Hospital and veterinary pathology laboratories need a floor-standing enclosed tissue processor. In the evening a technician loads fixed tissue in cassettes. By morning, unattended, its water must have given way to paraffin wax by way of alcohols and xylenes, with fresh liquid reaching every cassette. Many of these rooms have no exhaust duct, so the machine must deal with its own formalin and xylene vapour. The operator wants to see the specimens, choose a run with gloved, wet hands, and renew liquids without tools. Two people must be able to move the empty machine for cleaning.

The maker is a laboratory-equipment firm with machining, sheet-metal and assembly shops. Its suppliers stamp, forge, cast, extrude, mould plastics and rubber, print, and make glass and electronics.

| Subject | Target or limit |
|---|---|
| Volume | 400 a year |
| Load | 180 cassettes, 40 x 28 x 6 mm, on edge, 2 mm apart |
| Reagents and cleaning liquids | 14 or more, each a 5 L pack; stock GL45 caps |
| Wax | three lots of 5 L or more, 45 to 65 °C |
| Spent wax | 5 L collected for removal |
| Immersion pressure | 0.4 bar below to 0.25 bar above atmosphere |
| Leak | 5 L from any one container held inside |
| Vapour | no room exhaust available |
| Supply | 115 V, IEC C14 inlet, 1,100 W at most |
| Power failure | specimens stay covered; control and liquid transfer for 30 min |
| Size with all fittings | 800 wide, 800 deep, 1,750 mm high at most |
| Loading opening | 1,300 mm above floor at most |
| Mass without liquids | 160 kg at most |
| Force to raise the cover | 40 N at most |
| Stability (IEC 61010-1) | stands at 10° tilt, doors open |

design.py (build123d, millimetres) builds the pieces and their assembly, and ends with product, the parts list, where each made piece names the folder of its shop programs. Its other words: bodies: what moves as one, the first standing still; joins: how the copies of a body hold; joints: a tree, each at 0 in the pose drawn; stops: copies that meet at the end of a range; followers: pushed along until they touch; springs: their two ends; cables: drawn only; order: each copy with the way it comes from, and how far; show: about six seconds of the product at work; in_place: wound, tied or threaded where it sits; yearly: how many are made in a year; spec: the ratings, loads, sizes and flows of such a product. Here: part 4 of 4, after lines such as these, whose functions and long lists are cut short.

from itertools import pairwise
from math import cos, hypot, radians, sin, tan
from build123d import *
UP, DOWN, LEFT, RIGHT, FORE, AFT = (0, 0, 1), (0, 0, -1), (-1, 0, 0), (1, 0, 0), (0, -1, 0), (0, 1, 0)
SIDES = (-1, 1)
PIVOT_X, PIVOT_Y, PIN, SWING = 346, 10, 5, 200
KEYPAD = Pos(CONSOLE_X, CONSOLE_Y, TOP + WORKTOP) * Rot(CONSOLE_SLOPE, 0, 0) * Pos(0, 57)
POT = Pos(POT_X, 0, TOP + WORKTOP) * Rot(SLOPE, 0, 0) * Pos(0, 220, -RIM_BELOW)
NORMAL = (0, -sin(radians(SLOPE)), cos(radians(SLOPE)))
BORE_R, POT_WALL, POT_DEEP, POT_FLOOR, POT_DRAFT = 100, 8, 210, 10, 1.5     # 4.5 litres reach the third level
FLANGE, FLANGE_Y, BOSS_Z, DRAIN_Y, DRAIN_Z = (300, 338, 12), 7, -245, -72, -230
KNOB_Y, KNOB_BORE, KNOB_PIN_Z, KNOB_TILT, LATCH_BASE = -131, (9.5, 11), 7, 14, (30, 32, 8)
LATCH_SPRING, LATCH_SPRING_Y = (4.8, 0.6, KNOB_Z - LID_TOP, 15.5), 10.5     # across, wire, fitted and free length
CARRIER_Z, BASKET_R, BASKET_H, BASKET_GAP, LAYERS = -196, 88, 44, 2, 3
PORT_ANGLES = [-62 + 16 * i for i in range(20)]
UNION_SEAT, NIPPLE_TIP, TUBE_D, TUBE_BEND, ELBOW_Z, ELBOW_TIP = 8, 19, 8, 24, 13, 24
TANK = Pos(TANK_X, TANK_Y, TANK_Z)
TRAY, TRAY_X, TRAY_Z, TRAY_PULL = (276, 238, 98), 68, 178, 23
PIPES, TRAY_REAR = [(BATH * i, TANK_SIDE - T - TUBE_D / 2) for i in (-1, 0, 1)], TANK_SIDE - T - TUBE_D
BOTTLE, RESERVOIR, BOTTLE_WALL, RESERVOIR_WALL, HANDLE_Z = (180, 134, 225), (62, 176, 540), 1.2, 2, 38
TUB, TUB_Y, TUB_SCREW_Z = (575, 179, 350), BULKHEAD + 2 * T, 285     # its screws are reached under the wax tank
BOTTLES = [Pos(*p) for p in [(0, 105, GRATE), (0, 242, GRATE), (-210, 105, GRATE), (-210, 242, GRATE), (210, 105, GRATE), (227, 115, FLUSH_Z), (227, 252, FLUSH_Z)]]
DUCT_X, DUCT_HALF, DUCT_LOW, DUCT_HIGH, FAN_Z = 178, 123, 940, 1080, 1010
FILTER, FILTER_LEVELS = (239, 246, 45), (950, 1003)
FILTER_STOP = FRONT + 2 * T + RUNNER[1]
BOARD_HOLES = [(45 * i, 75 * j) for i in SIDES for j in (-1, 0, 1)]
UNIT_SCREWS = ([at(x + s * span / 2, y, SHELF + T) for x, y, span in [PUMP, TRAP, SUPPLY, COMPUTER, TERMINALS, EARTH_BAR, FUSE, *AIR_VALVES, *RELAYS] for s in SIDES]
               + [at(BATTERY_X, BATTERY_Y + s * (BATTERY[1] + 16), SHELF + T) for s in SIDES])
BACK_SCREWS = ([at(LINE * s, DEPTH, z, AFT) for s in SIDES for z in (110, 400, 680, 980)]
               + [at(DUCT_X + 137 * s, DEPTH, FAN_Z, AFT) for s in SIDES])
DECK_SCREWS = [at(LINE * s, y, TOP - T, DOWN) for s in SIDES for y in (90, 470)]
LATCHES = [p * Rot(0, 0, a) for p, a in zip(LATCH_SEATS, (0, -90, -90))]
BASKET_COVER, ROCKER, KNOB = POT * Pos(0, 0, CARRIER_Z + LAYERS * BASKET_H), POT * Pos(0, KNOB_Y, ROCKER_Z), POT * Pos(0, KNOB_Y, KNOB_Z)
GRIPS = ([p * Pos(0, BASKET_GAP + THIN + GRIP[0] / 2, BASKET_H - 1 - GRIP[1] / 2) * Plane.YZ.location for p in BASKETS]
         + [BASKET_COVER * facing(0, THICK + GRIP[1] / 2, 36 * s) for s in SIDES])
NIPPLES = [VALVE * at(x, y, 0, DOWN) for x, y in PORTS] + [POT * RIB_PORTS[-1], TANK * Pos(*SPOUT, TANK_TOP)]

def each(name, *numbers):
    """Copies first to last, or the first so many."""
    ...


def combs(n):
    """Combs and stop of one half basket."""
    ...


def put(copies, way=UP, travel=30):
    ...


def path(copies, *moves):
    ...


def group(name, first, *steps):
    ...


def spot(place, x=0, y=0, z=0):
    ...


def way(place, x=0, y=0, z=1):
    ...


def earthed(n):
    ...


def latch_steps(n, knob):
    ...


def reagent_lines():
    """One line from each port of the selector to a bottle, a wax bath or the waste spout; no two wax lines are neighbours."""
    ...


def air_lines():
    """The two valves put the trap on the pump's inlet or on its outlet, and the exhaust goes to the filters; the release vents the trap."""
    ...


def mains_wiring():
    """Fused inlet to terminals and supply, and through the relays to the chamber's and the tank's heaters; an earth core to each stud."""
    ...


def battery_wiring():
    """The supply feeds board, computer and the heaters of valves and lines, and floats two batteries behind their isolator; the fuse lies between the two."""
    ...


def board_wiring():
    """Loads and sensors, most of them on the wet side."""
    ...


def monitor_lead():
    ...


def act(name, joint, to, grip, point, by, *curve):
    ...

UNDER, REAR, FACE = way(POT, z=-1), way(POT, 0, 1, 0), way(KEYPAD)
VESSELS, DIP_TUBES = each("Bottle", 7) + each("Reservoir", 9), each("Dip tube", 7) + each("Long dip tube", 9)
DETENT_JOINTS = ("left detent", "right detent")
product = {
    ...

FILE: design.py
    "stops": [
        {"joint": "lid", "at": 90, "between": ["Lid-1", "Hinge foot-1"]},
        {"joint": "wax flap", "at": 0, "between": ["Wax flap-1", "Tank roof-1"]},
        {"joint": "wax flap", "at": 90, "between": ["Wax flap-1", "Tank guard-1"]},
        *[{"joint": "lid knob", "at": angle, "between": ["Hook-1", "Lid-1"]} for angle in (0, KNOB_TILT)],
        {"joint": "waste tray", "at": 0, "between": ["Waste tray-1", "Wax pipe-2"]},
        {"joint": "filter", "at": 0, "between": ["Filter-2", "Duct floor-1"]},
        *[{"joint": name.lower(), "at": angle, "between": [f"{name}-1", other]}
          for n, (name, side) in enumerate((("Left door", "Left"), ("Right door", "Right"), ("Filter door", "Right")), 1)
          for angle, other in ((0, f"Door magnet-{n}"), (SWING, f"{side} side-1"))],
    ],
    "followers": [{"joint": name, "between": [f"Plunger ball-{n}", "Wax flap-1"], "toward": -1} for n, name in enumerate(DETENT_JOINTS, 1)],
    "springs": [{"copy": "Latch spring-1", "from": ["lid", spot(KNOB, 0, LATCH_SPRING_Y, -LATCH_SPRING[2])], "to": ["lid knob", spot(KNOB, 0, LATCH_SPRING_Y)]}],
    "cables": [*reagent_lines(), *air_lines(), *mains_wiring(), *battery_wiring(), *board_wiring(), monitor_lead()],
    "spec": {
        "size": [720, None, 1570], "grams": 140000, "volts": 115, "watts": 940,
        "hot": {"Chamber heater-1": 70, "Tank heater-1": 70, "Wall heater-1": 70, "Valve heater-1": 70, "Line heater-1": 70},
        "wetted": ["Chamber-1", "Window-1", "Lid seal-1", "Shaft seal-1", "Drive shaft-1", "Carrier-1", "Blade-1", "Basket floor-1", "Basket band-1", "Long comb-1", "Middle comb-1", "Short comb-1", "Basket stop-1", "Basket cover-1",
                   "Main line-1", "Stator-1", "Rotor-1", "Rotor face-1", "Rotor ring-1", "Dip tube-1", "Long dip tube-1", "Bottle-1", "Reservoir-1"],
        "mates": [["Bottle-1", "GL45 neck"], ["Bottle cap-1", "GL45 cap"]],
        "meets": ["water", "formalin", "ethanol", "xylene", "paraffin wax"], "range_c": [15, 65], "bar": 0.3,
        "flows": [{"of": "ethanol", "bar": 0.3, "in": spot(POT, 0, DRAIN_Y, -POT_DEEP - 3), "out": spot(NIPPLES[0], z=NIPPLE_TIP - 2),
                   "open": {"selector": PORT_ANGLES[0] + 90}, "shut": {"selector": 0}, "bore": 4}],
        "loads": [{"in": "Chamber-1", "bar": 0.3}, {"in": "Window-1", "bar": 0.5}],      # the window bears the vacuum
        "acts": [
            act("rock lid knob back", "lid knob", KNOB_TILT, "Knob-1", spot(KNOB, 0, -15, 15.5), ["Latch spring-1", "squeeze of the lid seal on the hook"], (0, 8), (10, 9), (12, 4), (KNOB_TILT, 4.5)),
            act("raise lid", "lid", 90, "Knob-1", spot(KNOB, z=15.5), [["Hinge foot-1", "Hinge leaf-1"], "bought torque hinges"], (0, 33), (45, 27), (90, 15)),
            act("lift", "basket cover", 500, "Basket handle-7", spot(GRIPS[6]), [], (0, 3.6), (500, 3.6)),
            act("lift", "basket", 480, "Basket handle-6", spot(GRIPS[5]), [], (0, 2.6), (480, 2.6)),
            act("lift", "stack", 520, "Blade-1", spot(POT, 0, 0, CARRIER_Z + 171), [], (0, 27), (520, 27)),
            act("turn door latch", "door latch", 90, "Disc knob-1", spot(LATCHES[2], -20, 0, 9), [["Latch body-3", "Disc knob-1"], "bought latch"], (0, 200), (10, 150), (90, 150)),
            act("door", "right door", 110, "Disc knob-1", spot(LATCHES[2], z=9), ["Door magnet-2"], (0, 35), (1, 2), (110, 1)),
            act("slide bottle out", "bottle", 560, "Bottle-1", spot(BOTTLES[0], -30, 8, BOTTLE[2] + HANDLE_Z), [["Bottle-1", "Grate-1"], "5 litres of reagent"], (0, 14), (10, 11), (560, 11)),
            act("lower wax flap", "wax flap", 90, "Wing knob-2", spot(LATCHES[1], z=14), [["Plunger ball-1", "Wax flap-1"], "bought ball plungers"], (0, 20), (3, 1), (44, -3), (46, 16), (48, -3), (90, -6)),
            act("drawer", "waste tray", TRAY[1], "Waste tray-1", spot(TANK, TRAY_X, TRAY_REAR - TRAY[1] - TRAY_PULL, TRAY_Z + TRAY[2] - 6), [["Waste tray-1", "Runner-1"], "4 kg of used wax"], (0, 16), (5, 13), (TRAY[1], 13)),
            act("door", "filter door", 110, "Wing knob-1", spot(LATCHES[0], z=14), ["Door magnet-3"], (0, 35), (1, 2), (110, 1)),
            act("drawer", "filter", FILTER[1], "Filter-2", (DUCT_X, FILTER_STOP - FILTER[1] - 8, FILTER_LEVELS[1] + 22), [["Filter-2", "Runner-5"], "its 1.3 kg sliding on the runners"], (0, 5), (5, 4), (FILTER[1], 4)),
        ],
    },
    # Hoses and leads go in as their ends become ready, and have no steps of their own
    "order": [
        {"put": ["Base-1"]},
        put(each("Castor block", 2), DOWN, 70), put(each("Block screw", 4)), put(each("Pivot pin", 2)),
        *[group(f"castor {n}", f"Castor-{n}", put(f"Castor nut-{n}")) for n in (1, 2)], put(["@castor 1", "@castor 2"], DOWN, 70),
        group("axle", "Axle-1", *[put(f"{name}-{n + k}", (s, 0, 0), 90) for name, n in (("Retainer", 1), ("Wheel", 1), ("Retainer", 3)) for k, s in enumerate(SIDES)]),
        put("@axle", DOWN, 110), put("Axle screw-1", LEFT), put("Axle screw-2", RIGHT),
        group("bulkhead", "Bulkhead-1", put(each("Shelf stud", 2), AFT)), put("@bulkhead"), put(each("Foot screw", 7, 9)),
        group("shelf", "Shelf-1", put(each("Standoff", len(BOARD_HOLES)), DOWN), put("Cable bush-1"), *earthed(1),
              put(each("Magnet spacer", 2), FORE), put(each("Door magnet", 2), FORE), put(each("Magnet screw", 2), AFT)),
        put("@shelf", UP, 60), put(each("Shelf screw", 3)),
        group("left side", "Left side-1", put("Handle block-1", FORE), *earthed(2)), put("@left side", LEFT, 60), put(each("Foot screw", 3)),
        group("right side", "Right side-1", put("Handle block-2", FORE), *earthed(3)), put("@right side", RIGHT, 60), path(each("Foot screw", 4, 6), (0, 0, 30), (-30, 0, 0)), put(each("Tie screw", 2), AFT),
        group("valve", "Stator-1", put(each("Nipple", 20), DOWN), put("Valve heater-1", DOWN), put("Shut-off valve-1", FORE), put("Union-1", FORE),
              group("rotor", "Rotor-1", put("Rotor plug-1", FORE), put(each("Face pin", 2) + each("Rotor ring", 4), DOWN), put("Rotor face-1", DOWN)), put("@rotor"),
              group("spindle", "Spindle-1", put("Valve spring-1", DOWN, 40), put("Drive pin-1", RIGHT, 40)), put("@spindle"), put(each("Valve post", 4)),
              group("bridge", "Valve bridge-1", put(["Outer ring-2", "Inner ring-2"], DOWN)), put("@bridge", UP, 50), put(each("Bridge screw", 4), UP, 90),
              put(["Gearmotor-2", "Motor hub-2"]), put(each("Motor screw", 5, 8)), put("Main line-1", FORE), {"put": ["Line heater-1"], "in_place": "wound"}),
        put("@valve", UP, 420), put(each("Valve screw", 4), DOWN, 50),
        group("tank", "Tank body-1", put(each("Divider", 2), UP, 300), put("Runner-1"), put("Tank end-1", LEFT, 50),
              group("tank end", "Tank end-2", put("Runner-2", LEFT)), put("@tank end", RIGHT, 50),
              put("Tank roof-1", FORE, 300), put(each("Wax pipe", 3), UP, 320), *earthed(6), put("Roof lagging-1", FORE, 300), put(["Nipple-22", *each("Elbow", 17, 19)]), put("Spout nut-1", DOWN),
              put("Tank heater-1", DOWN), put("Wall heater-1", AFT), put("Waste tray-1", FORE, 300),
              group("flap", "Wax flap-1", *latch_steps(2, "Wing knob-2")), path("@flap", (0, 0, -11), (0, -90, 0)),
              *[put(copies, (s, 0, 0)) for n, s in enumerate(SIDES, 1)
                for copies in ([f"Clinch nut-{n}", f"Clinch nut-{n + 2}", f"End lagging-{n}"], [f"Flap pivot-{n}", f"Plunger-{n}", f"Plunger ball-{n}"])],
              group("guard", "Tank guard-1", put("Door keeper-1", FORE)), put("@guard", DOWN, 200), put(each("Guard screw", 2), LEFT), put(each("Guard screw", 3, 4), RIGHT)),
        *[path(c, (0, -14, 0), (0, 0, -50), (0, -380, 0)) for c in ("@tank", "Flush shelf-1")], put(each("Hanger screw", 6)), path(each("Shelf nut", 2), (0, -30, 0), (0, 0, -30)),
        *[group(f"bottle {n}", vessel, group(f"dip {n}", f"Bottle cap-{n}", put(tube, UP, 600), put(f"Elbow-{n}")), put(f"@dip {n}", UP, 600))
          for n, (vessel, tube) in enumerate(zip(VESSELS, DIP_TUBES), 1)],
        group("tub", "Tub-1", put("Tub side-1", FORE), put("Tub side-2", AFT), put([f"@bottle {n}" for n in range(8, 17)], UP, TUB[2] + 20)), put("@tub", AFT, 200), put(each("Tub screw", 2), FORE),
        group("spill tray", "Spill tray-1", put("Grate-1", UP, 50)), path("@spill tray", (0, 0, 65), (0, -330, 0)),
        put([f"@bottle {n}" for n in (2, 4, 7)], FORE, 330), put([f"@bottle {n}" for n in (1, 3, 5, 6)], FORE, 200),
        put(each("Pivot washer", 2)),
        group("right door", "Right door-1", *latch_steps(3, "Disc knob-1")[:2], put(["Lock body-1", "Lock plug-1"], FORE), put("Lock nut-1", AFT), put("Door cam-2", AFT), put("Cam screw-4", AFT)),
        path("@right door", (0, 0, 9), (0, -60, 0)), *[path(c, (0, 14, 0), (-80, 0, 0), (0, -80, 0)) for c in ("Door cam-1", "Cam screw-3")],
        path("Left door-1", (0, 0, 9), (-16, 0, 0), (0, -60, 0)), put(each("Pivot washer", 3, 4), FORE),
        group("crossrail", "Crossrail-1", put(each("Middle pin", 2), UP, 60)), path("@crossrail", (0, 0, 13), (0, -40, 0)),
        *[step for n, s in enumerate(SIDES, 1) for step in (path(f"Rail bolt-{n}", (0, 15, 0), (0, 0, -30), (0, 440, 0), (-25 * s, 0, 0)),
                                                           path(f"Rail screw-{n}", (0, 15, 0), (0, 0, 30), (-25 * s, 0, 0)))],

        group("partition", "Partition-1", put(each("Cable bush", 2, 4), RIGHT)),
        put("Chamber stand-1", UP, 420), put("@partition", UP, 420), put(each("Stand screw", 4)),
        put(["Air pump-1", "Vapour trap-1", *each("Air valve", 2), "Power supply-1", "Computer-1", "Terminal block-1", "Earth bar-1", "Battery fuse-1", *each("Relay", 2), "Control board-1"]),
        put("Battery-1"), put("Battery-2"), put("Battery strap-1", UP, 110), put(each("Unit screw", len(UNIT_SCREWS))), put(each("Board screw", len(BOARD_HOLES))),
        group("chamber", "Chamber-1", put("Shaft seal-1", UNDER, 40), put(["Outer ring-1", "Inner ring-1"], UNDER),
              group("shaft", "Drive shaft-1", put("Drive dog-1", NORMAL)), put("@shaft", NORMAL, 280), put("Shaft clip-1", LEFT, 40), put("Strainer-1", NORMAL, 220),
              put("Chamber heater-1", UNDER, 60), put(["Gearmotor-1", "Motor hub-1"], UNDER), put(each("Motor screw", 4), UNDER), put("Union-2", UNDER), put("Lid sensor-1", UNDER, 40), put(["Sensor nut-1", "Earth screw-1"], UNDER),
              put([*each("Level sensor", 4), "Nipple-21"], REAR), put("Keeper-1", NORMAL), put(each("Keeper screw", 2), UNDER), put("Deck seal-1", NORMAL),
              group("carrier", "Carrier-1", put("Carrier hub-1", UNDER), put("Blade-1", NORMAL)), put("@carrier", NORMAL, 220),
              *[step for n in range(1, 7) for step in (group(f"basket {n}", f"Basket floor-{n}", put(f"Basket band-{n}", NORMAL), put(combs(n), NORMAL), put(f"Basket handle-{n}", NORMAL)), put(f"@basket {n}", NORMAL, 220))],
              group("cover", "Basket cover-1", put(each("Basket handle", 7, 8), NORMAL)), put("@cover", NORMAL, 100),
              group("lid", "Lid-1", put("Window gasket-1", UNDER), put("Window-1", UNDER), put("Lid seal-1", UNDER), put("Lid plate-1", UNDER),
                    *[put([f"Hinge foot-{n}", f"Hinge leaf-{n}"], REAR) for n in (1, 2)], put(each("Lid screw", 8) + each("Leaf screw", 4), UNDER)),
              put("@lid", NORMAL, 40), put(each("Hinge screw", 4), UNDER),
              path("Hook-1", way(POT, 0, -4.3, 0), way(POT, z=40)), put("Latch base-1", NORMAL), put(each("Latch screw", 2), NORMAL), put("Latch pin-1", RIGHT, 40),
              put("Latch spring-1", NORMAL), put("Knob-1", NORMAL), put("Knob pin-1", way(POT, 0, -1, 0))),
        put("@chamber", NORMAL, 420), put(each("Chamber screw", 4), UNDER),
        group("inner panel", "Inner panel-1", put(["Vacuum release-1", "Battery isolator-1"], AFT), put(each("Control nut", 2), FORE), put("Magnet spacer-3", FORE), put("Door magnet-3", FORE), put("Magnet screw-3", AFT)),
        path("@inner panel", (-25, 0, 0), (0, 0, 12), (0, -70, 0)), put(each("Post screw", 2), FORE),
        group("duct", "Duct-1", put(each("Runner", 3, 6), FORE, 250), put("Duct floor-1", DOWN, 120), put("Intake-1", DOWN), put("Intake neck-1", LEFT), put("Fan bush-1")),
        put("@duct", AFT, 520), put(each("Panel screw", 6), FORE),
        put(each("Filter", 2), FORE, 260), put(each("Pivot washer", 5, 6)),
        group("filter door", "Filter door-1", *latch_steps(1, "Wing knob-1")), group("front panel", "Front panel-1", *earthed(5)),
        path("@front panel", (0, 0, 10), (0, -60, 0)), put("Service screw-1", FORE), path("@filter door", (0, 0, 10), (22, 0, 0), (0, -60, 0)), put(each("Pivot washer", 7, 8)),
        group("head rail", "Head rail-1", put(each("Pivot pin", 3, 4))), put("@head rail"), put(each("Head rail screw", 2)),
        group("deck", "Deck-1", put([*each("Deck block", 4), "Deck rib-1"], DOWN), group("keys", "Key mat-1", put("Keypad board-1", way(KEYPAD, z=-1))), put("@keys", FACE)),
        path("@deck", way(POT, z=30), (0, 0, 100)),
        *[path(f"Deck screw-{n}", (0, 0, -170), (0, 500 - p.position.Y, 0), (-p.position.X / 12, 0, 0)) for n, p in enumerate(DECK_SCREWS, 1)],
        group("back", "Back-1", *earthed(4), put("Fan-1", FORE), put(["Mains inlet-1", "Cord grip-1"], AFT, 50), put(each("Fan screw", 4) + each("Inlet screw", 2), AFT, 40), put(each("Fan nut", 4), FORE)),
        put("@back", AFT, 60), put(each("Back screw", len(BACK_SCREWS)) + each("Handle", 2), AFT),
        put(["Downdraft filter-1", "Work mat-1", "Monitor mat-1"]), put("Filter cover-1"), put(["Monitor foot-1", "Monitor case-1", "Monitor screen-1"]),
    ],
    "show": [
        {"move": {"lid knob": KNOB_TILT, "door latch": 90}, "seconds": 0.4},
        {"move": {"lid": 90, "right door": 115}, "seconds": 1.1},
        {"move": {"left door": 115}, "seconds": 0.9},
        {"move": {"lid": 0, "left door": 0}, "seconds": 1.1},
        {"move": {"lid knob": 0, "right door": 0}, "seconds": 0.8},
        {"move": {"door latch": 0}, "seconds": 0.3},
        {"move": {"carrier": 360, "selector": 124}, "seconds": 2, "steady": True},
    ],
}
